Our customers keep marble and granite floors in hotels, airports and shopping halls, and can no longer staff the slow night work of polishing them.
We want to offer a driverless robot that polishes and crystallises stone floors by itself.

1. Volume is 1,000 a year. Factory cost should stay under 9,000 euro, with tooling spread over five years.
2. We build cleaning machines. We have no stamping press, and final assembly is two people with hand tools.
3. It must treat at least 500 mm of width in a pass with standard round floor pads, leave no untreated stripes between passes, and travel at 0.7 m/s or more.
4. Usual work is 400 N of total pad pressure at 250 rpm. Heavy work needs 600 N at 450 rpm. The 400 N must hold within a tenth over humps and dips of 3 mm.
5. One charge must last six hours of usual work. It must charge from our existing 48 V, 25 A chargers.
6. It carries 2.5 litres of acidic polishing agent, doses it at the pads, and gathers loose dust in the same pass.
7. It must pass a 750 mm doorway and stay within 1,000 mm length, 1,200 mm height and 200 kg. Floors slope by up to 2 degrees.
8. It works among the public. It must slow down near people, stop on touch at front and rear before anything hard reaches them, and have a stop control within easy reach. We will have it assessed to IEC 63327.
9. Staff must be able to push it away without power. The place where they hold it must take 400 N, and the front edge a shove of 450 N.
10. One person changes the pads without tools.

**Design reasoning**

## Two small heads instead of one disc

A single 500 mm disc at 600 N, with a friction coefficient of 0.5, twists the robot with 0.5 × 600 × 0.167 = 50 N m, and the steering would have to fight that all night. It also takes half a metre of length. Two 11 inch pads (279 mm) that turn opposite ways cancel their twist. With spindles 298 mm apart they span 577 mm.

They leave 19 mm between them. Staggering the heads for a 10 mm overlap would need 128 mm more length, which takes an 890 mm robot past the limit. So they stand abreast, and each lane lies half a pad beside the last and covers the gap.

At 600 N a pad needs 0.5 × 300 × 0.1 = 15 N m. A 1,000 W motor of 3.2 N m on a 6:1 reducer gives 3.2 × 6 × 0.95 = 18 N m, at up to 500 rpm.

## Pressing steadily on an uneven floor

An actuator pushing the deck directly is simple, but at 6 mm/s it takes half a second to follow 3 mm, and the robot has moved 0.35 m by then. Weights give a constant force but cannot change it, and they count against the 200 kg.

So the actuator hangs from an anchor that slides up against two springs of 4.6 N/mm each, preloaded by 4 mm. With the deck's own 300 N, the pads press with 300 + 9.2 × (4 + 7) = 401 N at 7 mm of spring travel and about 670 N at 36 mm. A 3 mm hump changes that by 28 N.

The deck rises 50 mm on two pairs of parallel arms, 152 mm long. Vertical slides would sit in dust and agent. The arms need only nylon bushes, and move the deck 2 mm fore and aft on the way.

## Three points on the floor

Four wheels on a stiff frame would rock on these floors and unload a drive wheel. Two driven wheels and one castor always stand. The castor sits on the centre line in the notch ahead of the two heads, and its wheel swings past their guards with 7 mm to spare.

Each wheel has a 200 W servo motor on a 40:1 reducer: 0.64 × 40 × 0.9 = 23 N m, or 460 N for the pair. Climbing 2 degrees and rolling takes about 99 N. Dragging stopped pads at 600 N adds 300 N.

The centre of mass is estimated 128 mm ahead of the axle. The pads, 243 mm ahead, would lift the castor at 1,805 × 128 / 243 = 950 N. The springs end at about 800 N.

## Six hours within the weight

The pads take about 265 W each in usual work. With drive losses and electronics the total is 800 W, so 4,800 Wh. Lead-acid at some 35 Wh/kg would weigh 137 kg. A lithium iron phosphate battery must hold 4,800 / 0.8 = 6,000 Wh to last until it has aged to 80%. One of 6,144 Wh weighs an estimated 52 kg and stands over the axle. Leads and fans lie close behind it, so it takes its room upward: it is 410 mm tall and ends 11 mm under the shelf.

## One bearing cartridge for four shafts

The cost aim argues against separate wheel and pad bearings. One turned aluminium housing, one stainless shaft, two 6205 bearings and a seal serve all four places, 4,000 a year.

The wheel is the harder duty. With the robot reared, 900 N on a wheel and half of that sideways at 100 mm radius put about 3.7 kN on the outer bearing, against a static rating of 7.8 kN.

The wheel centre is die-cast aluminium, drafted from its web, with 18 lugs that key the polyurethane tread moulded over it.

## Steel frame, moulded covers

Without a stamping press, the frame is laser-cut and folded S235, welded round an 8 mm base plate. Tabs in slots locate the lift's lugs, towers and ears. Lift pivots are drilled in line after welding, so distortion does not bind the arms. Sheets tapped M4 are 4 mm thick.

For 5,000 sets over five years, injection-moulded covers beat thermoformed ones: bosses, ribs and seams come out of the mould, and assembly stays short. Their walls are 3.5 to 4.4 mm, drafted along the pull. The tank is rotationally moulded polyethylene, which stands the acid.

## Meeting people gently

A safety lidar in a slot across the front holds the robot to 0.1 m/s near people. The bumper is hollow EPDM over sponge and a ribbon switch. It should close after 3 mm and stop the robot in 8 mm more, out of 13 mm before the chin. A bought safety edge is the rearmost part. The stop button and door lock act through a safety relay, which drops the contactor and takes the torque off the drives.

## Dust, doses and leads

A peristaltic pump feeds a nozzle ahead of each pad. A dust mop trails on two arms and lies on the floor by its own weight; a servo lifts it.

The battery feeds a 100 A fuse, main switch and contactor. Leads to the deck hang in slack loops for its travel. A folded pan keeps spray off the wheel motors.

## Building and servicing it

The welded frame takes the wheel drives from below, then the bench-built deck, electronics, battery, mop and covers. Once the pan under the motors is off, a wheel drive drops out by four screws, and the battery stays in place. The battery slides out to the rear, once the rear cover, fenders and flanks are off, the leads across its way unplugged and the service panel swung aside.

For a pad change the deck rises, which puts the guard's edge 60 mm up. The pad set is 54 mm tall and slides in underneath. The deck comes down, a cone centres the set, and the motor turns it into its bayonet. Turning backward releases it.

## Check against the brief

The model lacks four things called for below: the sensor for low objects, the hand crank for the lift, touch protection at the corners and a thicker apron.

- **Cost:** not costed; quotes for parts and tooling must settle it before release. The shared cartridge, folded steel and moulded-in fixings serve it.
- **Assembly by hand:** not shown. Pressed bearings must come ready fitted, and two people must try lifting the 52 kg battery.
- **Width and stripes:** met, 558 mm of pad within a span of 577 mm, with overlapping lanes. The price is about 390 m² an hour, and at least 42 mm beside a wall stays untouched.
- **Speed:** met, 75 rpm × 0.628 m = 0.79 m/s.
- **Pressure and pad speed:** met by calculation, 670 N and 500 rpm; 3 mm of floor changes 400 N by 7%. Friction and inertia have 12 N left, so the tenth is to be tested. At the springs' end the pads would ask 20 N m of an 18 N m drive, so the controller must limit the force. The rubber mounts carry 45 N each at peak torque, of 48 allowed, if all share alike; the drive's peak must be set lower.
- **Six hours:** to be tested, as the 800 W are estimated. A new battery has 22% in hand, and aged to 80% it still holds 4,915 Wh of the 4,800 needed. One of 5,120 Wh would start with only 6% in hand, and ageing would eat that.
- **Charging:** 120 Ah at 25 A takes 4.8 hours. Whether the existing chargers' end voltage suits a lithium battery is to be tested.
- **Agent:** met as drawn, with about 2.57 litres. Moulding tolerance can eat the 3% in hand, so the first tanks must be measured.
- **Dust:** met, with a mop 596 mm wide behind pads that span 577 mm. One of 496 mm would leave 40 mm unswept on each side.
- **Size and mass:** size met, about 662 × 890 × 1,053 mm. The mass is open: 184 kg is an estimate 8% under the limit, to be weighed.
- **Slope:** met for straight travel. Turning on the spot from rest has little torque to spare on 2 degrees; to be tested.
- **Safety and IEC 63327:** missed for low objects and at the corners, the rest to be tested. A low object that no sensor sees is met at full speed, beyond what the bumper can soften. A safety-rated sensor must watch the floor ahead over the full width and stop the robot short of such objects; its reach and place have to be worked out. The bumper ends some 285 mm and the rear edge 250 mm from the middle, short of the hard covers at 331 and 308 mm; both must go round the corners.
- **Stop control:** met, on top at 1.05 m.
- **Pushing without power:** missed with the pads down, otherwise to be tested. A knob releases both brakes, but if power fails during work the self-locking lift keeps the pads down, and at 600 N they add some 300 N of drag. The actuator needs a hand crank that raises the pads, reached from outside the locked door; a way for it past towers and tank is still to be found.
- **400 N at the handle:** the tube is met, 400 × 241 / (2 × 992) = 49 MPa of the 235 that S235 bears; its welded lugs are to be tested. Pushing puts about 170 kg on a 200 kg castor. With brakes on, a pull above some 230 N tips the robot 6 degrees onto two rollers.
- **450 N on the front:** met for a central shove, 54 MPa in the apron (450 × 75 / 630) of 235. Missed at the corners: 250 mm out it is 54 × (1 + 6 × 250 / 420) = 247 MPa. A 4 mm apron would bring that to 139, to be tested.
- **Pad change:** no tools needed; the self-engaging bayonet is to be tested.

design.py (build123d, millimetres) builds the pieces and their assembly, and ends with product, the parts list, where each made piece names the folder of its shop programs. Its other words: bodies: what moves as one, the first standing still; joins: how the copies of a body hold; joints: a tree, each at 0 in the pose drawn; after: joints that move first; stops: copies that meet at the end of a range; loops: pins that close a linkage; couples: gears, screws, belts and cables; followers: pushed along until they touch; rolls: how it runs on the floor; springs: their two ends; cables: drawn only; order: each copy with the way it comes from, and how far; show: about six seconds of the product at work; along: threaded on before the wire is fixed; slings: cloth or cord fast to two bodies; yearly: how many are made in a year; spec: the ratings, loads, sizes and flows of such a product; drives: what moves each axis; tools: tool points with their payload; unit: two parts of one bought reducer or screw. Part 1 of 5:

FILE: design.py
"""Stone floor care robot: twin polishing heads on a lifting deck, two drive wheels, moulded covers on a welded steel frame.
Origin: on the floor, under the middle of the drive axle. The front is toward -y, the robot's left toward +x."""
import math
from contextlib import contextmanager
from functools import cache

from build123d import *


# ---------------------------------------------------------------- body and covers
WALL, LONG_WALL = 4, 4.4  # large mouldings, and those in which the melt has farthest to run
SEAM_DRAFT = 0.02  # the white shells narrow from their seam on
GAP = 1.2  # seams
CORNER_R, ROOT_R = 2, 1  # inside corners of the mouldings, and the roots of their ribs and bosses
SHUT_OFF = math.tan(math.radians(5))  # an edge along which the mould's halves close on each other leans so
WAIST = -165  # y of the widest line, and of the seam between front shell and shoulder
BODY = ((100, 308, -586, 212, 2.1, 4.5, 2.7),  # z, half width, front, rear, fullness of the nose, the cheeks and the back
        (420, 283, -571, 232, 2.2, 3.45, 2.7),
        (740, 243, -499, 198, 2.55, 2.55, 2.35),
        (1060, 210, -335, 120, 2.15, 2.15, 2.25))
CHIN_Z = 112
# Lines in side view: (y, z)
RIM = ((-440, 875), (-165, 972), (130, 1046))
RIM_CAP = 4.2  # the moat's rim caps the shells by this much, over a seam
RIM_LIP = (4.8, 2.4, 8)  # a lip under it closes that seam from inside: inset, thickness, depth
# The shoulder's edge is a tongue behind the front shell's. Forked ribs in the shell back the tongue, and grip a steel stay on each side frame.
LAP, LAP_SKIN, LAP_PLAY, LAP_Z = 6, 2, 0.2, 655  # length of the tongue, the shell over it, play, its lower end
SEAM_RIBS, RIB_TIP, RIB_DRAFT, RIB_DEPTH, FORK = (680, 765, 850), 1.6, 0.009, 18, (-13, 10)  # heights; the fork's root and tip from the seam
STAY_INSET, STAY_W, STAY_Z = 10.5, 24, (628, 660, 870)  # the stay's foot, knee and head
WHITE_EDGE = ((-336, 336), (-228, 529), (-60, 714), (38, 801), (190, 868))
CREASE_TOP = ((-218, 341), (-140, 456), (63, 654), (225, 730))
CREASE_FOOT = ((-190, 335), (-125, 415), (65, 590), (228, 668))
REAR_SEAM = ((-95, 304), (32, 453), (232, 590))
SKIRT_TOP = ((12, 222), (62, 279), (141, 314), (235, 322))
SKIRT_FOOT = ((32, 200), (80, 257), (148, 292), (243, 303))  # the step is softer at the sides, where a core has to pass it
FLANK_INSET, SKIRT_RISE, SKIRT_BACK, SKIRT_FLARE, SKIRT_Z = 9, 7, 20, 11, 190  # the skirt stands out all round, and further toward the back
SKIRT_GROOVE = (14, 8, 1.2)  # a fine line under its step: how far below, width, depth
CHEEK_CUT = ((-449, 100), (-435, 186), (-421, 245), (-402, 277), (-374, 301), (-343, 315))  # where the front shell ends, behind the fender
DOOR_Z, DOOR_DRAFT, DOOR_FOOT_X = 215, 0.012, 172  # the door's foot rises toward the front by this slope, and is turned in only outside this width
DOOR_SIDE = ((-468, DOOR_Z), (-449, 313), (-417, 434), (-372, 552), (-345, 615), (-340, 645), (-350, 668), (-372, 684), (-430, 714), (-496, 746), (-540, 767))
SLOT = ((-620, 174), (-520, 176), (-474, 214))  # floor and ramp of the lidar slot
SLOT_END, SLOT_END_X = (-482, 24), (215, 245)  # toward its ends the ramp becomes a round: y and radius of the corner; from where to where
RECESS_TOP, RECESS_HALF, RECESS_FLARE, RECESS_BLEND = 722, 82, 0.1, 12  # door recess; its sides spread toward the floor
RECESS_DEPTH = ((410, -1), (550, 14), (700, 44))  # z, depth
ROOF_ANGLE = 37  # roof of the recess, from level
FLOOR_EYE, FLOOR_EYE_BACK = (-492, 712), 34  # y, z of the window in that roof; how far behind it the camera is screwed on
EYE_Z, EYE_Y, EYE_MOUTH, EYE_WINDOW = 786, -464, (96, 42), (54, 16)  # forward camera
SONAR_D, SONAR_Z, SONAR_X = 21, 403, (55, 79)
REAR_SONAR_Z = 375  # two more pairs look backward
FLANK_SONARS = ((-233, 439), (-205, 436))
FLANK_SCREWS = ((-84, 668), (-189, 552), (-278, 432))
FLANK_TAIL = (100, 640)  # a fourth screw holds each flank's rear end on the side frame
COVER_SCREW = (-3, 386)
GRILLE, GRILLE_D, GRILLE_HOLE, GRILLE_PITCH, GRILLE_BAR, GRILLE_H = (4, 308), 62, 4, 5.6, 9, 52
SCOOP = ((260, 884, 0), (-36, 898, 42), (-40, 982, 36), (40, 1004, 60), (260, 1036, 0))  # for the hands, round the handle
SCOOP_FLOOR = ((860, -12), (897, 3), (920, 18), (938, 34), (955, 44), (1060, 44))  # z, depth
HANDLE_D, HANDLE_WALL, HANDLE_R, HANDLE_LEG, HANDLE_TILT, HANDLE_AT = 28, 2, 168, 73, 17, (-52, 926)
PLUG_L = 16  # tapped plugs in the handle's ends
FENDER_FACE = ((-470, 290), (-330, 321), (-130, 330), (80, 329))  # y, x
FENDER_LEAN, FENDER_WALL, FENDER_SEAM, FENDER_ROOT = 0.04, 3.5, -84, 283
SEAM_BEVEL = (12, 1.4)  # the fender dips toward its seam: width, depth
FENDER_TOP = ((41, 36, 58), (75, 110, 58), (-152, 321, 85))  # corners (y, z, radius), from the wheel forward
FENDER_NOSE = ((-410, 317, 106), (-461, 50, 24))
ARCH = ((-24, 36), (-203, 206), (-420, 194))
WHEEL_COVER = (*FENDER_TOP, (-300, FENDER_TOP[-1][1], 25), (-300, ARCH[1][1], 25), (*ARCH[1], 40), (*ARCH[0], 45))
ARCH_DEPTH = ((-350, -1), (-230, 13), (-100, 41))  # y, depth of the apron under the arch
APRON_EDGE = ((-480, 113), (-390, 111), (-243, 103), (-100, 87))
CAP_D = 92
HOUSING = ((324, 112, 16), (308, 261, 30), (0, 282, 1500))  # mop housing: corners of its left half
HOUSING_Z, HOUSING_LEAN = (35, 166), 16
HOUSING_NOTCH = (200, 125)  # half width and top of the opening in its back, for the hand that changes the mop
BUMPER_Z, BUMPER_OUT, BUMPER_END = (99, 111), 13, -468
# The bumper is a hollow safety edge: its nose presses firm sponge (75 kPa at 25%) onto a ribbon switch, which lies on the edge of the steel.
# A leg 80 wide closes it with 25 N, after 3 mm. Near anything that lidar or sonars see the robot runs at 0.1 m/s and stops in 8 mm: that is 11 of the 13 mm, and 135 N on the sponge.
BUMPER_SKIN, BUMPER_NOSE, RIBBON = 2, 3, (6, 3)
BUMPER_ROOM, BUMPER_LIP = 15, 27  # behind the chin's face: the edge of the steel, and of the lips that are glued to it
CHAMBER_Z, CHAMBER_H = BUMPER_Z[0] + BUMPER_SKIN, BUMPER_Z[1] - BUMPER_Z[0] - 2 * BUMPER_SKIN
REAR_EDGE, REAR_EDGE_Z = (20, 30, 500), 128  # a bought safety edge on the mop housing is the rearmost thing: height, depth, length

# ---------------------------------------------------------------- console (its own frame: origin in the middle of its top)
CONSOLE_AT, CONSOLE_TILT = (0, -148, 1008), 9.5
CONSOLE_HALF, CONSOLE_NOSE, CONSOLE_TAIL, CONSOLE_FULL, CONSOLE_WALL = 183, -233, 232, (2.05, 1.9), 3.5
NOSE_SPLAY = 0.25  # its nose leans back
PANEL, PANEL_RISE = (-98, 108), 4
SCREEN_WINDOW, SCREEN_Y = (212, 156), 2
BUTTONS = ((139, -48), (137, 6))
KEY_SWITCH = (139, 52)
LAMPS = ((-142, -6), (-142, 21))
STOP_Y, READER_Y, READER_D = 158, -172, 76
NOSE_POCKET = (86, -22, -88, 39)  # width, top, bottom, depth
MOAT_FLOOR = ((-440, 846), (-280, 888), (-40, 994), (130, 1040))  # y, z
TOP_PLATE_Z = -122  # below the console's top
PILLAR, PILLARS, PILLAR_STUD, CONSOLE_SLIDE = 90, ((72, -135), (-72, -135)), (6, 4.3, 10, 3), 12  # their studs slide back into keyholes
LEG_INSERTS, LEG_Y, LEG_SCREWS = ((72, 120), (-72, 120)), 140, ((18, 952), (-18, 952))  # the rear leg is screwed home from the scoop
MOAT_OPENING, MOAT_DAM, DRAIN = (190, 350, 45), 10, (0, -284, -132)  # a dam keeps spills out of the opening, and a spigot drains the lowest point
GASKET_T, GASKET_TAPE, GASKET_W = 1.6, 2.4, 6  # under the screen's window: as squeezed, as bought, width
MOAT_SCREWS = ((122, -70), (-122, -70), (122, 50), (-122, 50))

# ---------------------------------------------------------------- running gear
WHEEL_D, WHEEL_W, WHEEL_X, RIM_D = 200, 50, 233, 185
PAD_D, PAD_T, PAD_HOLE, PAD_X, PAD_Y = 279, 20, 85, 149, -243  # 11 inch floor pads; each lane lies half a pad beside the last, which covers the gap between them
GUARD_D, GUARD_Z, GUARD_WALL, GUARD_BOLTS = 290, 10, 2.5, 64
LIDAR_Y, LIDAR_Z, LIDAR_NOTCH = -533, 182, 36
# One bearing cartridge serves both wheels and both pads; its z runs from the reducer to the work
FLANGE_D, FLANGE_T, BARREL_D, BARREL_L, BOLT_R = 98, 10, 66, 54, 42.5
BEARING_BORE, BEARING_OD, BEARING_W, BEARING_SEAT, BEARINGS_Z = 25, 52, 15, 52.02, (7, 30)  # 6205-2RS, tight on k5 journals; the outer rings slide into an H7 seat, with retaining compound against creep
CLIP_GROOVE, CLIP_T, SEAL_OD, SEAL_W = (55, 2.15), 2, 40, 7  # DIN 472 52 x 2; shaft seal 25 x 40 x 7
SHAFT_END, SHAFT_TAIL, SHAFT_NOSE, COLLAR_D = 20, -28, 82, 31
KEY, KEY_L, KEY_DEPTH, KEY_SEAT, KEYS_Z = 6, 22, 3.5, 5.97, (-14, 69)  # DIN 6885 A 6 x 6 x 22, in a P9 seat
HUB_D, HUB_Z = 40, (56, 83)
PILOT_D, PILOT_Z, CONE_Z, CONE_ANGLE, HUB_BOSS, HUB_BOLT_R = 84, 71.5, 80.5, 40, 34, 27  # a pad's hub: its pilot and cone centre the driver, and its plate is screwed to a turned shoulder
WHEEL_FLANGE_X, PAD_FLANGE_Z = 174, 106  # where the cartridges' z = 0 lies
WHEEL_REDUCER, WHEEL_MOTOR = (70, 80, 45, 70, 5), (62, 72, 14)  # length, square flange, bolt radius, pilot, thread; length, body, shaft
PAD_REDUCER, PAD_MOTOR = (62, 110, 65, 95, 8), (142, 106, 19)
WHEEL_RATIO, PAD_RATIO, MOTOR_KEY = 40, 6, {14: 5, 19: 6}  # DIN 6885 keys, by shaft
BRAKE_D, BRAKE_L, BRAKE_BOLTS, ENCODER_L, MOTOR_TAIL, TAIL_FLAT = 56, 29, 24, 11, 37, 3.5
BRAKE_LEVER, BRAKE_LEVER_Z = 85, (4, 7)  # hand release: one Bowden cable draws the two levers together
DRIVER_D, DRIVER_RIB, DRIVER_COLLAR, COLLAR_L = 264, 80, PAD_HOLE + 3, 8  # pad driver: its diameter, the radius of its ring rib, the collar that goes into the pad
GRIP_RINGS, GRIP_STUDS, GRIP_STUD = (74, 122), 18, (5, 5)  # the studs that bite into the pad: radii, count on each; diameter, height
MOUNTS, MOUNT_R, MOUNT, DRIVE_PLATE = 8, 100, (25, 20), (228, 4)  # rubber mounts under a plate: 21 N of shear each at work and 45 N at the peak of 36 N m, of the 48 N that they bear
# The driver clicks on by itself. It is pushed under the raised guard to within 10 mm, and the deck comes down: the hub's cone draws it to the middle, and the plate lands on the studs.
# The motor turns slowly while the floor holds the pad, until the heads have dropped through their keyholes and passed the nibs. The work's torque keeps them home; a turn backward lets go.
DRIVER_STUD, KEYHOLE_D, BAYONET_TURN, BAYONET_NIB = (8, 4.5, 13, 3), 16, 9, 0.6  # shoulder and head; the way in; degrees; the mounts flex over a nib
DRIVE_PLATE_Z = HUB_Z[0] - 0.5
HUB_SHOULDER = DRIVE_PLATE_Z + DRIVE_PLATE[1]
CASTOR_Y, CASTOR_H, CASTOR_D, CASTOR_W, CASTOR_TRAIL = -408, 100, 75, 38, 30  # it carries 65 kg at rest, and 170 with 400 N on the handle
CASTOR_PLATE, CASTOR_HOLES = (100, 85, 4), (80, 60)  # EN 12532 top plate

# ---------------------------------------------------------------- deck lift
PLATE = 6
DECK_Z = PAD_FLANGE_Z - FLANGE_T - PLATE
LIFT, FLOAT = 50, 50  # up from the floor; how far the actuator's anchor can ride up against its springs
PIVOT_Y, PIVOT_Z, ARM_L, ARM_W, ARM_T = -162, (235, 325), 152, 30, 8
ARM_DROP = math.asin(LIFT / 2 / ARM_L)  # the arms swing as far above level as they hang below it
DECK_PIVOT_Y, DECK_PIVOT_Z = PIVOT_Y - ARM_L * math.cos(ARM_DROP), tuple(z - LIFT / 2 for z in PIVOT_Z)
LUG_X, ARM_X, PIVOT_D, BUSH_OD, BUSH_PLAY = 44, 51.5, 10, 12, 0.2  # each pair of lugs, towers or arms is drilled in line after welding
TAB, TAB_PLAY = 16, 0.3  # lugs, towers and ears stand in slots for welding
LUG_TABS, TOWER_TABS = (280, 440), (-300, -228)  # z in the bulkhead, y in the deck
TIE_D, TIE_WALL, TIE_AT = 20, 3, 40  # the tube that ties a pair of arms
CLEVIS_H, CLEVIS_X, CLEVIS_PLAY = 24, 10.5, 1.2  # the pin's groove lies this far beyond the ears
ACTUATOR_IN, STROKE = 205, 100  # pin to pin when drawn in
ACTUATOR_OUT = STROKE - FLOAT  # run out as drawn: the pads just stand on the floor, and the rest of the stroke loads the springs
ROD_PIN_Z = DECK_Z + PLATE + CLEVIS_H
ANCHOR_Z = ROD_PIN_Z + ACTUATOR_IN + ACTUATOR_OUT + CLEVIS_H
# The deck floats on two springs of 4.6 N/mm. With its own 300 N the pads press with 400 N at 7 mm and 670 N at 36 mm, and 3 mm of floor change that by 28 N.
# At the end of the stroke it is 800 N; the castor would lift at 950.
SPRING_OD, SPRING_WIRE, SPRING_COILS, SPRING_PRELOAD, SPRING_X = 37, 3.2, 6, 4, 45
CATCH_L, END_WASHER = 90, (8.4, 28, 3)  # the anchor slides on two shoulder screws, and hangs on their heads when the deck is up
GUIDE_SEAT, GUIDE_FLANGE, GUIDE_L = 13, 2, CATCH_L - PLATE - FLOAT
GALLOWS_Z = ANCHOR_Z + CATCH_L + END_WASHER[2]
SPRING_Z = ANCHOR_Z + PLATE + GUIDE_FLANGE
SPRING_L = GALLOWS_Z - SPRING_Z
NOZZLE_Y, STOP_PAD_Y = -402, -352

# ---------------------------------------------------------------- frame
BASE_Z, BASE_T, CASTOR_T = 180, 8, 5
FLOOR = BASE_Z + BASE_T
SHEET, THIN, SILL_T, HANGER_T = 4, 3, 5, 5  # a sheet that is tapped M4 is 4 thick
TUBE, TUBE_WALL, RAIL_X, RAIL_Y, CROSS_Y = 30, 2, 260, (-420, -105), (-352, -120)
SIDE_X, BULKHEAD_Y, SHELF_Z = 180, -140, 609  # outer face of the side frames, front of the bulkhead, underside of the shelf
STANDOFF, OUTRIGGER = 50, 90  # the flanks stand on standoffs, the rear cover on outriggers
APRON_Y, CHIN_SCREWS, GROMMET_Z, GROMMET_D = -490, ((215, 142), (-215, 142)), 130, 20
MAST_Y, BROW_SCREWS, MAST_SCREWS = -433, ((78, 800), (-78, 800)), ((70, -402), (-70, -402))
# The front shell hangs on its brow screws, in slots by which its top edge is set from the top plate. Its chin floats: the bosses pass through windows in the apron, between a fin and a washer.
BROW_PLAY, CHIN_FLOAT, CHIN_PLAY, CHIN_FIN, CHIN_WASHER = 6, (1.5, 4), 0.3, (20, 2.4), (4.3, 20, 1.2)  # the float is across and upright, each way
SHELL_FOOT = BUMPER_Z[1] + CHIN_FLOAT[1]  # the chin ends this far over the bumper
TOP_TABS = (-125, 10)  # the top plate lies in notches of the side frames, which give it its height
SHOULDER_Y, SHOULDER_SCREWS = 88, ((40, 952), (-40, 952))
SERVICE_Y, SERVICE_SCREWS, SERVICE_FEET = 225, ((88, 225), (-88, 225)), ((70, 178), (-70, 178))
SOCKET_AT, SWITCH_AT, RELEASE_AT = (-46, 264), (46, 264), (0, 222)
PANEL_KEY = (3.2, 1.8)  # notch in the hole of a control that is twisted, as in IEC 60947-5-1
SILL_X, SILL_FOLD, SILL_SCREWS = 294, (-338, -152), ((228, -385), (269, -88))  # screwed from below, clear of guard and wheel
FENDER_SCREWS = ((-345, 250), (-240, 265), (-135, 245))
WHEEL_COVER_SCREWS = ((-58, 180), (5, 100))
WHEEL_BOLTS = ((135, 64), (135, -64), (105, 64), (105, -64))
# A pan keeps the pads' spray off the wheels' motors, brakes and encoders. It reaches from bracket to bracket, and drains at its ends.
PAN_T, PAN_HALF, PAN_FLANGE, PAN_Y = 1.5, WHEEL_FLANGE_X + FLANGE_T - 1.5, -102, (-84, -44, 60, 109.5)  # y of its front wall, the ends of its floor, and its rear wall
PAN_POST, PAN_POSTS, PAN_SCREWS = 135, ((82, 48), (-82, 48)), ((50, -94), (-50, -94))
CARRIER_Y, CARRIER_Z, CARRIER_FEET = (-503, -393), 290, ((90, -360), (-90, -360))
SHELF_Y = (-474, 75)
# The door hooks on two pins at its foot and tilts forward until it hangs in two check straps; its lock holds the top, and the shell's edge keeps it on its pins
DOOR_PIVOT, DOOR_OPEN, DOOR_HOOKED_AT = (-561, 232), 60, 25
CHECK_X, CHECK_ENDS, WEBBING, EYELET = 115, ((SHELF_Y[0], 634), (-500, 590)), (15, 1.5), (14, 4)  # the straps are buttoned on studs at shelf and door; 100 N on the door's edge pull each with 67 N
DOOR_EAR_X, LEAF_Y, LEAF_WEB, LEAF_PLAY, LEAF_SCREWS = 72, -548, 30, 6, ((55, 306), (-55, 306), (55, 338), (-55, 338))
DOOR_RESTS = ((135, SHELF_Y[0] - 4, 634), (-135, SHELF_Y[0] - 4, 634))  # on rubber pads
LOCK_AT, TONGUE_AT, TONGUE_SCREWS, TONGUE_SLOPE = (-70, -452), (-70, -490, 601), (15, -15), 15
HOUSING_SCREWS, HOUSING_LEADS = ((100, 142), (-100, 142), (100, 214), (-100, 214)), ((60, 167), (-60, 167))  # leads: of the servo, and of the rear edge
SLEEVE, SLEEVE_BOSS = (6.6, 12, 18), 17  # the hanger is screwed hard to the base plate through steel sleeves, and stays 0.5 under the housing's roof
HANGER_TOP = BASE_Z - SLEEVE[2]
# The mop trails on two arms and lies on the floor by its own weight, with 8 mm to spare. A crank raises it, and stands at dead centre when it is parked, as drawn.
MOP_Y, MOP_Z, MOP, MOP_PIN_Z, HANGER_X = 192, 50, (580, 76), 66, 125
MOP_PIVOT, MOP_SPACER, MOP_TIE, MOP_TIE_D, MOP_TIE_WALL = (132, 50), 4, (156, MOP_PIN_Z), 12, 1.5
MOP_EYE, MOP_SIDE_PLAY, MOP_GRIP = 9.4, 0.3, 8.5  # it hangs loose on its two pins of 8, so that it also follows a cross fall
MOP_ARM_X = HANGER_X + MOP_SPACER + MOP_SIDE_PLAY
CRANK_AT, CRANK_R, CRANK_PIN, CRANK_TURN, SERVO_SCREWS = (167, 105), 24, 6, 135, ((8, 30), (-8, 30))
ROLLER_AT, ROLLER_D = (257, 42), 32  # two rollers catch the robot if it rears by 6 degrees; on them it bears a pull of 650 N on the handle
BATTERY, BATTERY_FEET, BATTERY_PEGS = (340, 224, 410), ((140, 101), (-140, 101)), ((30, 580), (-30, 580))  # it slides out under the shelf, once the flanks are off; two screw heads in its front are its pegs
TANK, TANK_Y, TANK_WALL, NECK = (200, 100, 150), -446, 3, (40, 22, -16)  # neck: diameter, height, y
STRAP_Y, STRAP_T, STRAP_W, STRAP_FEET, STRAP_GROOVE = -422, 1.5, 20, 122, 3
PUMP_Z = 228
PUMP_SCREWS, LIDAR_SCREWS, CAMERA_SCREW_X = ((24, PUMP_Z), (-24, PUMP_Z)), ((22, 256), (-22, 256)), 22.5
BOARD, BOARD_AT, BOARD_HOLES, BOARD_LIFT = (150, 100, 1.6), (0, -300), (140, 90), 10  # the board is conformally coated
BOARD_SOCKETS = [(15 * k, y) for y in (-42, 42) for k in range(-4, 5)]
SHELF_WINDOW, SHELF_WINDOW_Y, SHELF_HOLE, SHELF_HOLES = (110, 60, 15), -190, 40, ((130, -415), (-130, -415))  # for cables
BASE_SLOT, BASE_SLOTS = (36, 24), ((196, 102), (-196, 102))  # for the leads of wheels and mop, beside the battery's way and behind the tyres
DRAIN_HOLE = (-190, -440)
LUG_HOLE, LUG_HOLE_AT = 14, (-152, 372)  # for the wheel drive's supply
# Two fans in the rear cover blow filtered air into the body. It leaves downward through the base plate, and so keeps the pads' dust out. The mats are changed from outside.
FAN_AT, FAN_Y, FAN, FAN_BORE, FAN_HOLES = ((45, 478), (-45, 478)), 202, (80, 25), 76, 71.5
FILTER, FILTER_FLOOR, FILTER_POCKET = (86, 12), 2.5, (182, 92)
TAPPING_PILOT, BOSS_D = 3.4, 9  # for 4.2 thread-forming screws
CLEAR, COUNTERSINK = {3: 3.4, 4: 4.5, 5: 5.5, 6: 6.6, 8: 9}, 13.6
# Cased units: length, width, height, where their M4 screws lie
COMPUTER = (190, 130, 55, ((103, 45), (-103, 45), (103, -45), (-103, -45)))
CONVERTER = (130, 44, 35, ((73, 0), (-73, 0)))
SAFETY_RELAY = (100, 45, 90, ((58, 0), (-58, 0)))
DOOR_SWITCH = (70, 26, 26, ((43, 0), (-43, 0)))
ROUTER = (90, 55, 26, ((53, 0), (-53, 0)))
PAD_DRIVE = (150, 90, 42, ((83, 30), (-83, 30), (83, -30), (-83, -30)))
WHEEL_DRIVE = (150, 100, 40, ((83, 35), (-83, 35), (83, -35), (-83, -35)))
CONTACTOR = (50, 50, 58, ((33, 0), (-33, 0)))
FUSE = (84, 34, 36, ((50, 0), (-50, 0)))
BRANCH_FUSE = (50, 20, 25, ((33, 0), (-33, 0)))
BUS = (96, 40, 30, ((56, 0), (-56, 0)))
SPEAKER = (68, 68, 78, ((42, 0), (-42, 0)))


# ================================================================ curves and bodies that the covers are cut from
MIN = (Align.CENTER, Align.CENTER, Align.MIN)
MAX = (Align.CENTER, Align.CENTER, Align.MAX)
FRONT, BACK, SIDE = (165, 375), (-12, 192), (-80, 70)  # bearings from +x
CONSOLE = Plane(CONSOLE_AT, x_dir=(1, 0, 0), z_dir=(0, -math.sin(math.radians(CONSOLE_TILT)), math.cos(math.radians(CONSOLE_TILT))))


@cache
def through(table, u):
    """The other columns of a table at u, on the curve through its rows, which runs on straight past the ends."""
    curve = lambda u: [sum(r[c] * math.prod((u - o[0]) / (r[0] - o[0]) for o in table if o is not r) for r in table) for c in range(1, len(table[0]))]
    end = min(max(u, table[0][0]), table[-1][0])
    return [v + (w - v) * (u - end) for v, w in zip(curve(end), curve(end + 1))] if u != end else curve(u)


def level(line, y):
    return through(line, y)[0]


def steps(a, b, count):
    return [a + (b - a) * k / count for k in range(count + 1)]


def bare(angle, z):
    """x and y of the body's surface at a bearing and height."""
    half, front, rear, p, q, n = through(BODY, max(z, 40))
    c, s, r = math.cos(angle), math.sin(angle), 1.0
    p, q, depth = (n, n, rear - WAIST) if s > 0 else (p, q, WAIST - front)
    for _ in range(8):
        a, b = abs(r * c) ** p, abs(r * s) ** q
        r -= r * (a + b - 1) / (p * a + q * b)
    return half * r * c, WAIST + depth * r * s


def skin(angle, z, inset=0.0):
    (x, y), (x0, y0), (x1, y1), (xu, yu) = bare(angle, z), bare(angle - 0.002, z), bare(angle + 0.002, z), bare(angle, z + 1)
    nx, ny = (v / math.hypot(y1 - y0, x1 - x0) for v in (y1 - y0, x0 - x1))
    inset *= math.hypot(1, (xu - x) * nx + (yu - y) * ny)
    return x - inset * nx, y - inset * ny, z


def front_y(x, z):
    half, front, _, p, q, _ = through(BODY, z)
    return WAIST - (WAIST - front) * (1 - abs(x / half) ** p) ** (1 / q)


def side_x(y, z):
    half, front, rear, p, q, n = through(BODY, z)
    return half * (1 - ((y - WAIST) / (rear - WAIST)) ** n) ** (1 / n) if y > WAIST else half * (1 - ((y - WAIST) / (front - WAIST)) ** q) ** (1 / p)


def rear_y(x, z):
    half, _, rear, _, _, n = through(BODY, z)
    return WAIST + (rear - WAIST) * (1 - abs(x / half) ** n) ** (1 / n)


def stay_x(z):
    """The middle of the seam stay, which runs straight from its knee to its head."""
    _, knee, head = STAY_Z
    return side_x(WAIST, knee) + (side_x(WAIST, head) - side_x(WAIST, knee)) * (z - knee) / (head - knee) - STAY_INSET


def curve(points, ways=None):
    return Edge.make_spline([Vector(*p) for p in points], ways, parameters=list(range(len(points))), scale=False)


def loop(points, parts=2):
    """A smooth closed curve through points, as so many edges."""
    count, points = len(points) // parts, [Vector(*p) for p in points]
    at = lambda k: points[k % len(points)]
    way = lambda k: (at(k + 1) - at(k - 1)) * (2 / 3) - (at(k + 2) - at(k - 2)) / 12
    return [curve([at(k + i) for i in range(count + 1)], [way(k), way(k + count)]) for k in range(0, len(points), count)]


def stack(rings):
    """A solid ruled from ring to ring; the first and the last are flat."""
    faces = [Face.make_surface_from_curves(a, b) for low, high in zip(rings, rings[1:]) for a, b in zip(low, high)]
    return Solid(Shell([*faces, Face(Wire(rings[0])), Face(Wire(rings[-1]))])).fix()


def ring(height, inset=0.0, lift=0.0, span=None, shift=(0, 0, 0), draft=0.0):
    """A curve round the body, at a height or along a line of the side view: all round, or over a span of bearings and straight back."""
    points = []
    for angle in steps(*span, 26) if span else steps(0, 360, 40)[:-1]:
        z = 500 if isinstance(height, tuple) else height
        for _ in range(8 * isinstance(height, tuple)):
            z = level(height, round(bare(math.radians(angle), z)[1] - inset * math.sin(math.radians(angle)), 2)) + lift
        x, y, z = skin(math.radians(angle), z, inset)
        points.append(Vector(x - math.copysign(1, x) * draft * (y - WAIST) * math.exp(-abs(y - WAIST) / 60), y, z) + shift)
    return [curve(points), Edge.make_line(points[-1], points[0])] if span else loop(points)


@cache
def hull(inset, span):
    """The front or the back of the body, smaller all round by inset."""
    return Solid.make_loft([Wire(ring(z, inset, span=span, draft={FRONT: -SEAM_DRAFT, BACK: SEAM_DRAFT, SIDE: 0}[span])) for z in steps(70, 1070, 6)])


@cache
def black_hull(inset=0.0):
    """The black part: sunk under the white edge, rising at the crease, and again at the skirt."""
    rows = ((1060, FLANK_INSET, 0), (WHITE_EDGE, FLANK_INSET, 30), (CREASE_TOP, FLANK_INSET, 10), (CREASE_TOP, FLANK_INSET - 1, -8), (CREASE_FOOT, 1, 8), (CREASE_FOOT, 0, -10),
            (REAR_SEAM, 0, -30), (SKIRT_TOP, 0, 2 - inset / 2))
    below, width, deep = SKIRT_GROOVE
    groove = [(SKIRT_FOOT, deep * (k == 0) - SKIRT_RISE - 0.5, k * width / 2 - below) for k in (1, 0, -1) if not inset]
    skirt = ((SKIRT_FOOT, 0.7 - SKIRT_RISE, 3 - inset / 2), (SKIRT_FOOT, -SKIRT_RISE, -4 - inset / 2), *groove, (SKIRT_FOOT, -SKIRT_RISE - SKIRT_FLARE, -160), (-1100, -SKIRT_RISE - SKIRT_FLARE, 0))
    rings = [ring(line, depth + inset, lift, (-35, 215), (0, back, 0)) for part, back in ((rows, 0), (skirt, SKIRT_BACK)) for line, depth, lift in part]
    return stack(rings[::-1])


def corner(before, at, after):
    """The arc that rounds a corner (u, v, radius), as a function: its point at t, from 0 to 1, with the outline grown by grow."""
    a, b = math.atan2(at[1] - before[1], at[0] - before[0]), math.atan2(after[1] - at[1], after[0] - at[0])
    sweep = (b - a + math.pi) % (2 * math.pi) - math.pi
    radius = at[2] if len(at) > 2 else 0
    back = radius * math.tan(abs(sweep) / 2)
    start = (at[0] - back * math.cos(a), at[1] - back * math.sin(a))
    radius = math.copysign(radius, sweep)
    return lambda t, grow=0.0: (start[0] - radius * math.sin(a) + (radius + grow) * math.sin(a + sweep * t), start[1] + radius * math.cos(a) - (radius + grow) * math.cos(a + sweep * t))


def arcs(corners):
    return [corner(corners[k - 1], c, corners[(k + 1) % len(corners)]) for k, c in enumerate(corners)]


def outline(corners):
    """A face within corners (u, v) or (u, v, radius)."""
    edges, bends = [], arcs(corners)
    for arc, following in zip(bends, bends[1:] + bends[:1]):
        if math.dist(arc(0), arc(1)) > 1e-6:
            edges.append(Edge.make_three_point_arc(arc(0), arc(0.5), arc(1)))
        if math.dist(arc(1), following(0)) > 1e-6:
            edges.append(Edge.make_line(arc(1), following(0)))
    face = Face(Wire(edges))
    return face if face.normal_at().Z > 0 else -face


def both_sides(corners):
    """The whole of a symmetric outline, from its half at +u."""
    return [*corners, *[(-c[0], *c[1:]) for c in corners[::-1] if c[0]]]


def funnel(rows):
    """A solid through rows (anticlockwise corners, grown by, where a point u, v lies): the drafted and blended wall of a pocket."""
    rings = []
    for corners, grow, place in rows:
        bends, edges = arcs(corners), []
        for a, b in zip(bends, bends[1:] + bends[:1]):
            edges.append(curve([place(*a(t, grow)) for t in steps(0, 1, 4)]))
            edges.append(curve([place(*(p + (q - p) * t for p, q in zip(a(1, grow), b(0, grow)))) for t in steps(0, 1, 4)]))
        rings.append(edges)
    return stack(rings)


def slab(place, us, vs, back):
    """A solid with the curved face place(u, v), closed by a flat back where back(point) lies."""
    wires = []
    for v in vs:
        face = [Vector(*place(u, v)) for u in us]
        a, b = Vector(*back(face[0])), Vector(*back(face[-1]))
        wires.append(Wire([curve(face), Edge.make_line(face[-1], b), Edge.make_line(b, a), Edge.make_line(a, face[0])]))
    return Solid.make_loft(wires)


def across(*runs, half=450):
    """A prism along x within a side view: each run is a curve through its points, or one corner."""
    edges = [Edge.make_spline([Vector(-half, *p) for p in run]) for run in runs if len(run) > 1]
    edges += [Edge.make_line((-half, *a[-1]), (-half, *b[0])) for a, b in zip(runs, runs[1:] + runs[:1])]
    return Solid.extrude(Face(Wire(edges)), (2 * half, 0, 0))


def along(line, y0, y1, lift=0.0, shift=0.0):
    return [(y + shift, level(line, y) + lift) for y in steps(y0, y1, 14)]


def above(line, lift=0.0, shift=0.0, y0=-700, y1=400):
    return across(along(line, y0, y1, lift, shift), [(y1 + shift, 1400)], [(y0 + shift, 1400)])


def block(x0, x1, y0, y1, z0, z1):
    return Solid.make_box(x1 - x0, y1 - y0, z1 - z0, Plane((x0, y0, z0)))


def edges_along(body, curves):
    """The edges of a body that run along these curves."""
    return [min(body.edges(), key=lambda edge: edge.distance_to(line @ 0.5)) for line in curves]


def blended(body, cutter, radius):
    """A body less a cutter, with the edges of the cut rounded."""
    rest = body.cut(cutter).solid()
    return rest.fillet(radius, new_edges(body, cutter, combined=rest))


def rounding(body, edges):
    """What rounding a run of a body's edges takes off it: a strip whose sides run out a little beyond the two faces."""
    path, radius, beyond, sections = Wire(edges), 1.5 * CORNER_R, 0.2, []
    sides = {edge: [face for face in body.faces() if edge in face.edges()] for edge in edges}
    for t in steps(0, 1, round(path.length / 12)):
        at = path @ t
        a, b = (face.normal_at(at) for face in sides[min(edges, key=lambda edge: edge.distance_to(at))])
        a, b = (a, b) if a.cross(b).dot(path % t) > 0 else (b, a)
        out = (a + b) / (1 + a.dot(b))
        centre = at - out * (radius - beyond)
        p, q, tip = centre + a * radius, centre + b * radius, at + out * 3 * beyond
        sections.append(Wire([Edge.make_three_point_arc(p, centre + out.normalized() * radius, q), Edge.make_line(q, tip), Edge.make_line(tip, p)]))
    return Solid.make_loft(sections)


def peg(at, way, d, length, draft=0.0):
    """A round post or hole from a point, wider by its draft as it goes."""
    plane = Plane(at, z_dir=way)
    return Solid.make_cone(d / 2, d / 2 + length * math.tan(math.radians(draft)), length, plane) if draft else Solid.make_cylinder(d / 2, length, plane)


def oblong(width, height, z, radius):
    return [(-width / 2, z - height / 2, radius), (width / 2, z - height / 2, radius), (width / 2, z + height / 2, radius), (-width / 2, z + height / 2, radius)]


def well(at, way, length, floor=3):
    """A screw well whose foot stands at a point: its post, and the hole for an M4 head and shank."""
    foot, way = Vector(*at), Vector(*way)
    return peg(foot, way, 14, length, 0.7), peg(foot + way * floor, way, 8.5, length, 0.7).fuse(peg(foot - way, way, 4.5, floor + 2))


def boss(at, way, length):
    """A boss for a thread-forming screw whose end lies at a point; it is cored down to the wall that it stands on."""
    return peg(at, way, BOSS_D, length, 0.7).cut(peg(Vector(*at) - Vector(*way), way, TAPPING_PILOT, length + 2, -0.5))


@cache
def edge_bevel():
    """What the facet along the slanting edge takes off the white covers."""
    rails = [ring(WHITE_EDGE, inset, lift, (-38, 218))[0] for inset, lift in ((3.2, -12), (-1.1, 60), (-25, -12))]
    ends = [Face(Wire.make_polygon([rail @ t for rail in rails])) for t in (0, 1)]
    return Solid(Shell([*(Face.make_surface_from_curves(a, b) for a, b in zip(rails, rails[1:] + rails[:1])), *ends])).fix()


def lidar_slot(inset):
    (y0, z0), (y1, z1), (y2, z2) = SLOT
    ramp = outline([(y0, z0 - inset), (y1 + 0.35 * inset, z1 - inset, 8 + inset), (y2 + 1.6 * inset + 12, z2 + 10), (y0, z2 + 10)])
    end = outline([(y0, z0 - inset), (SLOT_END[0] + 0.7 * inset, z1 + 0.8 - inset, SLOT_END[1] + inset), (y2 + 1.1 * inset + 9, z2 + 10), (y0, z2 + 10)])
    sections = [(side * x, face) for side, run in ((-1, -1), (1, 1)) for x, face in zip((*SLOT_END_X, 400)[::run], (ramp, end, end)[::run])]
    return Solid.make_loft([Plane.YZ.offset(x) * face.outer_wire() for x, face in sections], ruled=True) & block(-400, 400, -700, y2 + 1.2 * inset + 1, 0, 300)


def eye_pocket(inset):
    mouth = oblong(*EYE_MOUTH, EYE_Z, 20)
    on = lambda depth: lambda x, z: (x, front_y(x, z) + depth + 0.6 * inset, z)
    flat = lambda y: lambda x, z: (x, y, z)
    floor = oblong(EYE_WINDOW[0] + 18, EYE_WINDOW[1] + 14, EYE_Z, 14)
    return funnel([(mouth, 12 + inset, flat(-540)), (mouth, 8 + inset, on(-1.5)), (mouth, 2 + inset, on(0.7)), (mouth, inset - 1, on(3)),
                   (floor, inset, flat(EYE_Y - 2 + inset / 2)), (floor, inset / 2 - 2, flat(EYE_Y + inset))])


@cache
def front_form(inset):
    return hull(inset, FRONT).cut(lidar_slot(inset)).cut(eye_pocket(inset))


def door_foot(y):
    return DOOR_Z + DOOR_DRAFT * (DOOR_SIDE[0][0] - y)


def under_door(lift):
    return across([(-700, door_foot(-700) + lift)], [(-300, door_foot(-300) + lift)], [(-300, 0)], [(-700, 0)])


def door_room(gap):
    side = [(y + gap, z + gap * min(1.0, (z - DOOR_Z) / 450)) for y, z in DOOR_SIDE]
    return across([(side[0][0] - 0.2 * gap, DOOR_Z - gap), *side[1:]], [(-700, side[-1][1])], [(-700, door_foot(-700) - gap)])


def behind_front():
    end = WAIST - GAP / 2
    return across([(CHEEK_CUT[0][0], 0)], CHEEK_CUT, along(WHITE_EDGE, WHITE_EDGE[0][0], end), [(end, 1400)], [(400, 1400)], [(400, 0)])


def recess(inset):
    def mouth(depth):
        half, top = RECESS_HALF - 0.45 * depth, RECESS_TOP - (math.tan(math.radians(ROOF_ANGLE)) - 0.3) * 1.28 * depth
        wide = half + RECESS_FLARE * (RECESS_TOP - 330)
        return [(-wide, 330, 20), (wide, 330, 20), (half, top, 28 - 0.2 * depth), (-half, top, 28 - 0.2 * depth)]
    on = lambda depth: lambda x, z: (x, front_y(x, z) + depth + 0.6 * inset, z)
    flat = lambda y: lambda x, z: (x, y, z)
    sides = funnel([(mouth(0), 14 + inset, flat(-640)), (mouth(0), 9 + inset, on(-2)), (mouth(0), 2 + inset, on(0.8)), (mouth(3), inset, on(4)), (mouth(60), inset, on(60)), (mouth(62), inset, flat(-380))])
    floor = slab(lambda x, z: (x, front_y(x, z) + level(RECESS_DEPTH, z) + 1.06 * inset, z), steps(-150, 150, 8), steps(310, 750, 8), lambda p: (p.X, -350, p.Z))

    def cove(height):
        """A point of the mouth, carried down the wall to a height over the floor."""
        def place(x, z):
            depth = max(level(RECESS_DEPTH, min(z, RECESS_TOP - 26)), 0)
            z -= (RECESS_TOP - mouth(depth)[2][1]) * max(0.0, (z - 330) / (RECESS_TOP - 330)) ** 2
            x *= 1 - 0.45 * depth / (RECESS_HALF + RECESS_FLARE * (RECESS_TOP - z))
            return x, front_y(x, z) + level(RECESS_DEPTH, z) + 1.06 * inset - height * min(1.0, 0.4 + depth / 30), z
        return place
    r = RECESS_BLEND + inset
    blend = funnel([(mouth(0), 60, flat(-660)), *[(mouth(0), inset + grow * r, cove(height * r)) for grow, height in ((3, 1.5), (0.7, 0.95), (0.05, 0.42), (-0.4, 0.12), (-1, -0.05))], (mouth(40), -15, flat(-370))])
    return sides.cut(floor) & blend


@cache
def door_form(inset):
    return hull(inset, FRONT).cut(recess(inset))


def floor_eye():
    """The plane of the window in the recess's roof; its z points into the robot."""
    a = math.radians(ROOF_ANGLE)
    return Plane((0, *FLOOR_EYE), x_dir=(1, 0, 0), z_dir=(0, math.sin(a), math.cos(a)))


@cache
def scoop(inset):
    corners = [(y - inset * (y < 0), z + inset * (1 if z > 940 else -1), r + inset * bool(r)) for y, z, r in SCOOP]
    channel = Solid.extrude(Plane.YZ.offset(-400) * outline(corners), (800, 0, 0))
    floor = stack([ring(z - 0.45 * inset, depth + inset, span=(-8, 188)) for z, depth in SCOOP_FLOOR])
    room = channel.cut(floor).solid()
    roof = [edge for edge in new_edges(channel, floor, combined=room) if edge.center().Z > SCOOP_FLOOR[-2][0]]
    return room.fillet(CORNER_R + inset, roof) if inset else room.cut(rounding(room, roof))


@cache
def shoulder_form(inset):
    return hull(inset, BACK).cut(scoop(inset)).solid()


def handle_plane():
    """The handle lies in this plane, with its ends on the x axis."""
    a = math.radians(HANDLE_TILT)
    return Plane((0, *HANDLE_AT), x_dir=(1, 0, 0), z_dir=(0, -math.sin(a), math.cos(a)))


def fender_x(y, z):
    return level(FENDER_FACE, y) - FENDER_LEAN * (z - CHIN_Z)


def cheek(inset, sink=lambda y, z: 0):
    """A solid whose outer face is the fenders' crown, sunk by inset and by sink(y, z)."""
    return slab(lambda y, z: (fender_x(y, z) - inset - sink(y, z), y, z), steps(-510, 110, 7), steps(-30, 370, 2), lambda p: (180, p.Y, p.Z))


def drafted(corners, grow, draft):
    """A prism along x whose outline is corners at the fenders' crown, grown by grow, and wider by draft toward the body."""
    rings = []
    for x in (250, 340):
        bends, out = arcs(corners), grow + (322 - x) * math.tan(math.radians(draft))
        rings.append([e for a, b in zip(bends, bends[1:] + bends[:1])
                      for e in (Edge.make_three_point_arc(*[(x, *a(t, out)) for t in (0, 0.5, 1)]), Edge.make_line((x, *a(1, out)), (x, *b(0, out))))])
    return stack(rings)


def pod(corners, inset):
    """A fender's or wheel cover's body: a crowned face with a drafted rim and a round edge."""
    body = (drafted(corners, 1 - 1.03 * inset, 14) & cheek(inset)).solid()
    crown = max(body.faces(), key=lambda f: f.normal_at().X)
    return body.fillet(10 - inset, crown.edges())


@cache
def fender_form(inset):
    (y0, z0), peak, front = ARCH
    corners = [(y0 + 30, z0 - 28.5, 24), (*peak, 40), (*front, 24), (front[0], z0 - 28.5, 24)]
    apron = cheek(1.03 * inset, lambda y, z: level(ARCH_DEPTH, y) * (1.45 - z / 220) - 0.6)
    return pod([*FENDER_TOP, *FENDER_NOSE], inset).cut(blended(drafted(corners, 1.03 * inset - 1, -14), apron, CORNER_R + inset)).solid()


@cache
def wheel_cover_form(inset):
    return pod(WHEEL_COVER, inset)


@cache
def inboard():
    """Where the fenders end toward the body."""
    step = lambda x: (x, SKIRT_Z - 3 + SHUT_OFF * abs(x - FENDER_ROOT))
    outside, inside = (Solid.extrude(Plane.XZ.offset(405) * outline([(a, 0), (b, 0), step(b), step(a)]), (0, 605, 0)) for a, b in ((FENDER_ROOT, 400), (0, FENDER_ROOT)))
    return hull(-1.0, SIDE).cut(outside).fuse(inside)


def fender_room(grow):
    """All that a fender and its wheel cover hide from the side."""
    face = outline([*FENDER_TOP, *FENDER_NOSE])
    return Solid.extrude(Plane.YZ.offset(-450) * Face(face.outer_wire().offset_2d(grow)), (900, 0, 0))


def console_ring(z, inset):
    points, nose = [], CONSOLE_NOSE + NOSE_SPLAY * min(0, z + 16)
    for angle in steps(math.pi / 2, 5 * math.pi / 2, 28)[:-1]:
        c, s = math.cos(angle), math.sin(angle)
        full = CONSOLE_FULL[s > 0]
        r = (abs(c) ** full + abs(s) ** full) ** (-1 / full)
        points.append(((CONSOLE_HALF - inset) * r * c, 12 + ((CONSOLE_TAIL - 12 if s > 0 else 12 - nose) - inset) * r * s, z))
    return loop(points, 4)


def nose_pocket(inset):
    width, top, bottom, depth = NOSE_POCKET
    corners = [(-width / 2, bottom, 41), (width / 2, bottom, 41), (width / 2, top, 12), (-width / 2, top, 12)]
    flat = lambda y: lambda x, z: (x, CONSOLE_NOSE + y, z)
    return funnel([(corners, 2.5 + inset, flat(-35)), (corners, inset - 1, flat(depth - 12 + 0.2 * inset)), (corners, 0.8 * inset - 4, flat(depth - 4 + 0.7 * inset)), (corners, 0.4 * inset - 10, flat(depth + inset))])


@cache
def console_form(inset):
    rows = ((-135, -3.4, 0, 1), (-11, 0, 0.3, 1), (-5, 1.8, 0.6, 0.8), (-1.2, 5.5, 0.9, 0.4), (0, 10, 1, 0))  # z, in from the side, shares of the wall down and in
    body = stack([console_ring(z - inset * down, side + inset * inward) for z, side, down, inward in rows])
    crown = stack([console_ring(-9 - 0.6 * inset, 1.5 + 0.9 * inset), console_ring(PANEL_RISE - 2 - 0.8 * inset, 4.5 + 0.7 * inset), console_ring(PANEL_RISE - inset, 9 + 0.3 * inset)])
    y0, y1 = PANEL[0] + inset / 2, PANEL[1] - inset / 2
    return body.fuse(crown & across([(y0 - 12, -20 - inset)], [(y0 + 6, 10 - inset)], [(y1 - 6, 10 - inset)], [(y1 + 12, -20 - inset)]))


def moat_floor(lift):
    """All that lies under the floor of the moat."""
    return across(along(MOAT_FLOOR, -560, 220, lift), [(220, 500)], [(-560, 500)])


@cache
def moat_bowl(inset, radius=0):
    """The hollow of the moat, grown by inset, with a radius round its floor."""
    rows = [ring(1100, -30), ring(RIM, 6 - 0.2 * inset, 0.6 - inset), ring(RIM, 11 - 0.5 * inset, -1 - 1.1 * inset), ring(RIM, 14 - inset, -5 - 0.5 * inset),
            ring(RIM, 34 - inset, -5, shift=CONSOLE.z_dir * -130), ring(600, 150)]
    bowl, floor = stack(rows[::-1]), moat_floor(-1.06 * inset)
    if inset and radius:  # where the wall leaves the rim's underside
        bowl = bowl.fillet(CORNER_R, edges_along(bowl, rows[2]))
    return blended(bowl, floor, radius) if radius else bowl.cut(floor)


def housing_plan(z, lean, inset):
    (x0, y0, r0), (x1, y1, r1), (_, y2, r2) = HOUSING
    half = [(x0 - lean - inset, y0 + 0.4 * lean + inset, r0 - inset), (x1 - lean - inset, y1 - 1.5 * lean - inset, r1 - inset), (0, y2 - 1.5 * lean - inset, r2)]
    return Pos(0, 0, z) * outline(both_sides(half)).outer_wire()

def housing_form(inset):
    z0, z1 = HOUSING_Z
    rows = ((z0 - 5, 0, 0, 1), (z1 - 16, HOUSING_LEAN - 3, 0.1, 1), (z1 - 8, HOUSING_LEAN - 0.5, 0.4, 0.9), (z1 - 2, HOUSING_LEAN + 4, 1.05, 0.55),  # z, in from the side, shares of the wall down and in
            *[(z1 - 1, HOUSING_LEAN + 7, 0.9, 0.5)] * bool(inset), (z1, HOUSING_LEAN + 10, 1, 0.6))  # inside, the corner under the top is rounded
    return Solid.make_loft([housing_plan(z - inset * down, lean, inset * inward) for z, lean, down, inward in rows], ruled=True)


# ================================================================ covers
def lap_room(inset, grow):
    """All that lies deeper than inset along the lap of the two white covers."""
    return hull(inset, FRONT) & block(-400, 400, WAIST - LAP - grow, WAIST + 2 * GAP, LAP_Z - 3 * grow, 1200)


def seam_rib(z):
    """A level rib on the left cheek. It ends in a fork with lead-ins, whose outer prong backs the shoulder's tongue."""
    (root, tip), front, slot, wall = FORK, -220, THIN / 2 + LAP_PLAY, STAY_INSET - WALL - 0.3
    inner = STAY_INSET - RIB_DEPTH
    plan = [(30, front), (30, -LAP - GAP - 0.5), (wall, -LAP - GAP - 0.5), (wall - 0.1, 2), (wall - 1.6, tip), (slot + 1.4, tip), (slot + 0.2, tip - 5), (slot, root),
            (-slot, root), (-slot - 0.2, tip - 5), (-slot - 2, tip), (inner, tip), (inner - RIB_DRAFT * (tip - front), front)]
    prism = Solid.extrude(Pos(stay_x(z - 5), WAIST, z - 5) * outline(plan), (stay_x(z + 5) - stay_x(z - 5), 0, 10))
    half = lambda y: RIB_TIP / 2 + RIB_DRAFT * (tip - y)
    return prism & across(*[[(WAIST + y, z + side * half(y))] for y, side in ((tip + 1, 1), (front - 1, 1), (front - 1, -1), (tip + 1, -1))])


def chin_boss(x, z):
    fin = Solid.make_loft([Plane.XZ.offset(THIN - APRON_Y + y) * Pos(x, 0) * outline(oblong(*(size + y / 50 for size in CHIN_FIN), z, 0)).outer_wire() for y in (0, 55)])
    at, way = (x, APRON_Y + CHIN_PLAY, z), (0, -1, 0)
    return boss(at, way, 60).fuse(fin.cut(peg(at, way, BOSS_D - 2, 60)))


def make_front_shell():
    with BuildPart() as shell:
        add(front_form(0))
        posts = [chin_boss(*p) for p in CHIN_SCREWS] + [boss((x, MAST_Y, z), (0, -1, 0), 50) for x, z in BROW_SCREWS]
        ribs = [rib for left in map(seam_rib, SEAM_RIBS) for rib in (left, left.mirror(Plane.YZ))]
        add(front_form(LONG_WALL).cut(*posts, *ribs), mode=Mode.SUBTRACT)
        add(behind_front().cut(*ribs), mode=Mode.SUBTRACT)
        add(lap_room(LAP_SKIN, GAP).cut(*ribs), mode=Mode.SUBTRACT)
        add(above(RIM, -RIM_CAP - GAP), mode=Mode.SUBTRACT)
        add(block(-400, 400, -700, 400, 0, SHELL_FOOT), mode=Mode.SUBTRACT)
        add(door_room(GAP / 2), mode=Mode.SUBTRACT)
        add(edge_bevel(), mode=Mode.SUBTRACT)
        with BuildSketch(Plane.XZ.offset(440)):
            with Locations((0, EYE_Z)):
                SlotOverall(*EYE_WINDOW)
            with Locations((0, LIDAR_Z + 25)):  # notch for the lidar
                RectangleRounded(2 * LIDAR_NOTCH, 60, 4)
        extrude(amount=120, mode=Mode.SUBTRACT)
    return shell.part


def turned_in_foot(height, grow=0.0):
    """The door's foot is turned in at its two ends; between them hang the lidar and the hinge."""
    return under_door(height).cut(Solid.extrude(outline(both_sides([(DOOR_FOOT_X + grow + SHUT_OFF * (y - LEAF_Y), y) for y in (-700, -250)])), (0, 0, 300)))


def insert_boss(at, way):
    """A boss for an M5 insert, cored down to the wall that it stands on."""
    return peg(at, way, 11, 40, 0.7).cut(peg(at, way, 6, 11), peg(at, way, 5.4, 40, -0.5))


def check_studs(end):
    return [(side * CHECK_X, *CHECK_ENDS[end]) for side in (1, -1)]


def tongue_screws():
    return [(TONGUE_AT[0] + dx, *TONGUE_AT[1:]) for dx in TONGUE_SCREWS]


def make_door():
    with BuildPart() as door:
        add(door_form(0))
        posts = [peg(at, (0, -1, 0), 14, 60, 0.7).cut(peg(at, (0, -1, 0), 9, 60, -0.7)) for at in DOOR_RESTS]
        posts += [boss(at, (0, -1, 0), 50) for at in [(x, LEAF_Y, z) for x, z in LEAF_SCREWS] + tongue_screws()]
        posts += [insert_boss(at, (0, -1, 0)) for at in check_studs(1)]
        add(door_form(WALL).cut(*posts, turned_in_foot(WALL + GAP / 2)), mode=Mode.SUBTRACT)
        add(door_room(-GAP / 2), mode=Mode.INTERSECT)
        with BuildSketch(Plane.XZ.offset(540)):
            with Locations([(side * x, SONAR_Z) for x in SONAR_X for side in (1, -1)]):
                Circle(SONAR_D / 2)
        extrude(amount=50, mode=Mode.SUBTRACT)
        with BuildSketch(Plane.XZ.offset(470)):
            with Locations((0, FLOOR_EYE[1] + 2)):
                SlotOverall(58, 12)
        extrude(amount=34, mode=Mode.SUBTRACT)
    return door.part


def make_shoulder():
    with BuildPart() as shoulder:
        add(shoulder_form(0))
        wells = [well((x, SHOULDER_Y, z), (0, 1, 0), 30) for x, z in SHOULDER_SCREWS + LEG_SCREWS]
        room = shoulder_form(WALL)
        mouth = [edge for edge in new_edges(hull(WALL, BACK), scoop(WALL), combined=room) if edge.center().Z > SCOOP_FLOOR[1][0]]
        add(room.cut(rounding(room, mouth), *[post for post, _ in wells]), mode=Mode.SUBTRACT)
        add([hole for _, hole in wells], mode=Mode.SUBTRACT)
        add(above(WHITE_EDGE, y0=-300), mode=Mode.INTERSECT)
        add(block(-400, 400, -700, WAIST + GAP / 2, 0, 1200).cut(lap_room(LAP_SKIN + LAP_PLAY, 0)), mode=Mode.SUBTRACT)
        add(above(RIM, -RIM_CAP - GAP), mode=Mode.SUBTRACT)
        add(edge_bevel(), mode=Mode.SUBTRACT)
        with BuildSketch(Plane.XZ.offset(60)):  # the handle's legs pass here
            with Locations([(side * HANDLE_R, HANDLE_AT[1] + 8) for side in (1, -1)]):
                SlotOverall(HANDLE_D + 21, HANDLE_D + 1, rotation=90)
        extrude(amount=-130, taper=-1, mode=Mode.SUBTRACT)
    return shoulder.part


def moat_wells():
    return [well(CONSOLE.from_local_coords((x, y, TOP_PLATE_Z)), CONSOLE.z_dir, 95) for x, y in MOAT_SCREWS]


def moat_rim():
    return stack([ring(780, 0), ring(RIM, 0, -RIM_CAP - 2), ring(RIM, 0.3, -3.2), ring(RIM, 1.5, -1.5), ring(RIM, 4, -0.2), ring(RIM, 9, 0.3), ring(1090, 60)])


def moat_lip():
    inset, t, depth = RIM_LIP
    rails = [ring(RIM, inset + inward, -RIM_CAP, shift=CONSOLE.z_dir * up) for inward, up in ((-0.1, 1), (1, -depth), (t - 0.2, -depth), (t, 1))]
    return Solid(Shell([Face.make_surface_from_curves(a, b) for one, other in zip(rails, rails[1:] + rails[:1]) for a, b in zip(one, other)])).fix()


def moat_opening(grow, taper):
    """The console's legs and leads pass here."""
    width, length, radius = MOAT_OPENING
    face = outline(oblong(width + 2 * grow, length + 2 * grow, 10, radius + grow))
    return CONSOLE.location * Pos(0, 0, TOP_PLATE_Z) * Solid.extrude_taper(face, (0, 0, -TOP_PLATE_Z), taper)


def make_moat():
    tip = CONSOLE.from_local_coords(DRAIN)
    with BuildPart() as moat:
        add(moat_rim())
        add(moat_bowl(0, CORNER_R), mode=Mode.SUBTRACT)
        under = block(-400, 400, -700, 400, 700, 1200).cut(above(RIM, -RIM_CAP)).cut(moat_bowl(3.5, 2 * CORNER_R)).cut(moat_lip())
        add(under.cut(*[post for post, _ in moat_wells()], peg(tip, CONSOLE.z_dir, 9, 25, 0.7)), mode=Mode.SUBTRACT)
        dams = [moat_opening(4.7, 0.6)] + [peg(CONSOLE.from_local_coords((x, y, -30)), -CONSOLE.z_dir, 14.5, 80, 0.7) for x, y in MOAT_SCREWS]
        add([(dam & moat_floor(MOAT_DAM)).cut(moat_floor(-2)) for dam in dams])
        floor = max(moat.faces(), key=lambda face: face.area * face.normal_at().Z)
        fillet([edge for wire in floor.inner_wires() for edge in wire.edges()], CORNER_R)
        add([hole for _, hole in moat_wells()] + [moat_opening(0, -0.6), peg(tip - CONSOLE.z_dir, CONSOLE.z_dir, 5.5, 30, 0.7)], mode=Mode.SUBTRACT)
    return moat.part


def screen_screws():
    return [(x, SCREEN_Y + y) for x in (-50, 50) for y in (-97, 97)]


def make_console():
    with BuildPart() as console:
        add(console_form(0))
        add(nose_pocket(0), mode=Mode.SUBTRACT)
        feet = [(x, y, TOP_PLATE_Z + PILLAR) for x, y in PILLARS + LEG_INSERTS]
        posts = [insert_boss(at, (0, 0, 1)) for at in feet]
        bosses = [boss((x, y, -18), (0, 0, 1), 25) for x, y in screen_screws()]
        add(console_form(CONSOLE_WALL).cut(*posts, *bosses), mode=Mode.SUBTRACT)
        add(CONSOLE.location.inverse() * moat_floor(0.5), mode=Mode.SUBTRACT)
        for grow, z in ((0, -2), (3, PANEL_RISE + 1)):
            with BuildSketch(Plane.XY.offset(z)):
                with Locations((0, SCREEN_Y)):
                    RectangleRounded(SCREEN_WINDOW[0] + 2 * grow, SCREEN_WINDOW[1] + 2 * grow, 3 + grow)
        loft(mode=Mode.SUBTRACT)
        with BuildSketch(Plane.XY.offset(-6)):
            add(holes(BUTTONS, 16.2) + holes(LAMPS, 10.2) + [keyed_hole(KEY_SWITCH, 19.2), keyed_hole((0, STOP_Y), 22.3)])
        extrude(amount=12, mode=Mode.SUBTRACT)
        with BuildSketch(Plane.XY):  # the card reader's field
            with Locations((0, READER_Y)):
                Circle(READER_D / 2)
                Circle(READER_D / 2 - 2, mode=Mode.SUBTRACT)
                Circle(READER_D / 4)
        extrude(amount=-0.7, mode=Mode.SUBTRACT)
    return console.part


LENS_AT = (0, CONSOLE_NOSE + NOSE_POCKET[3] + CONSOLE_WALL, sum(NOSE_POCKET[1:3]) / 2 + 8)


def make_camera_hood():  # the pocket in the console's nose is a moulding of its own
    with BuildPart() as hood:
        add(nose_pocket(CONSOLE_WALL))
        add(console_form(CONSOLE_WALL + 0.06), mode=Mode.INTERSECT)
        add(nose_pocket(0.05), mode=Mode.SUBTRACT)
        add(peg(Vector(LENS_AT) + (0, 1, 0), (0, -1, 0), 14.2, 10), mode=Mode.SUBTRACT)
    return hood.part


FLANK_SEATS = [(SIDE_X + STANDOFF, y, z) for y, z in FLANK_SCREWS] + [(SIDE_X, *FLANK_TAIL)]


def flank_wells():
    return [well(at, (1, 0, 0), 60) for at in FLANK_SEATS]


@cache
def make_flank_left():
    with BuildPart() as flank:
        add(black_hull(0) & block(GAP / 2, 400, -400, 400, 250, 950))
        add(black_hull(LONG_WALL).cut(*[post for post, _ in flank_wells()]), mode=Mode.SUBTRACT)
        add(above(REAR_SEAM, GAP / 2, y0=-450), mode=Mode.INTERSECT)
        add(above(WHITE_EDGE, 9, -9, y0=-450), mode=Mode.SUBTRACT)  # its edge tucks under the white covers
        add(fender_room(-4), mode=Mode.SUBTRACT)
        add([hole for _, hole in flank_wells()], mode=Mode.SUBTRACT)
        with BuildSketch(Plane.YZ.offset(240)):
            with Locations(*FLANK_SONARS):
                Circle(SONAR_D / 2)
        extrude(amount=60, mode=Mode.SUBTRACT)
    return flank.part


def make_flank_right():
    with BuildPart() as flank:
        add(make_flank_left().mirror(Plane.YZ))
    return flank.part


def grille_holes():
    rows = [(side * ((GRILLE_BAR + GRILLE_HOLE) / 2 + GRILLE_PITCH * 0.87 * i), GRILLE_PITCH * (j + i % 2 / 2)) for side in (1, -1) for i in range(6) for j in range(-6, 6)]
    return [(GRILLE[0] + u, GRILLE[1] + v) for u, v in rows if math.hypot(u, v) < GRILLE_D / 2 and abs(v) < GRILLE_H / 2]


def cover_screw_hole(side):
    foot = (side * (SIDE_X + OUTRIGGER), *COVER_SCREW)
    return peg((side * (SIDE_X + OUTRIGGER + 3), *COVER_SCREW), (side, 0, 0), 8.5, 60).fuse(peg((foot[0] - side * 2, *COVER_SCREW), (side, 0, 0), 4.5, 10))
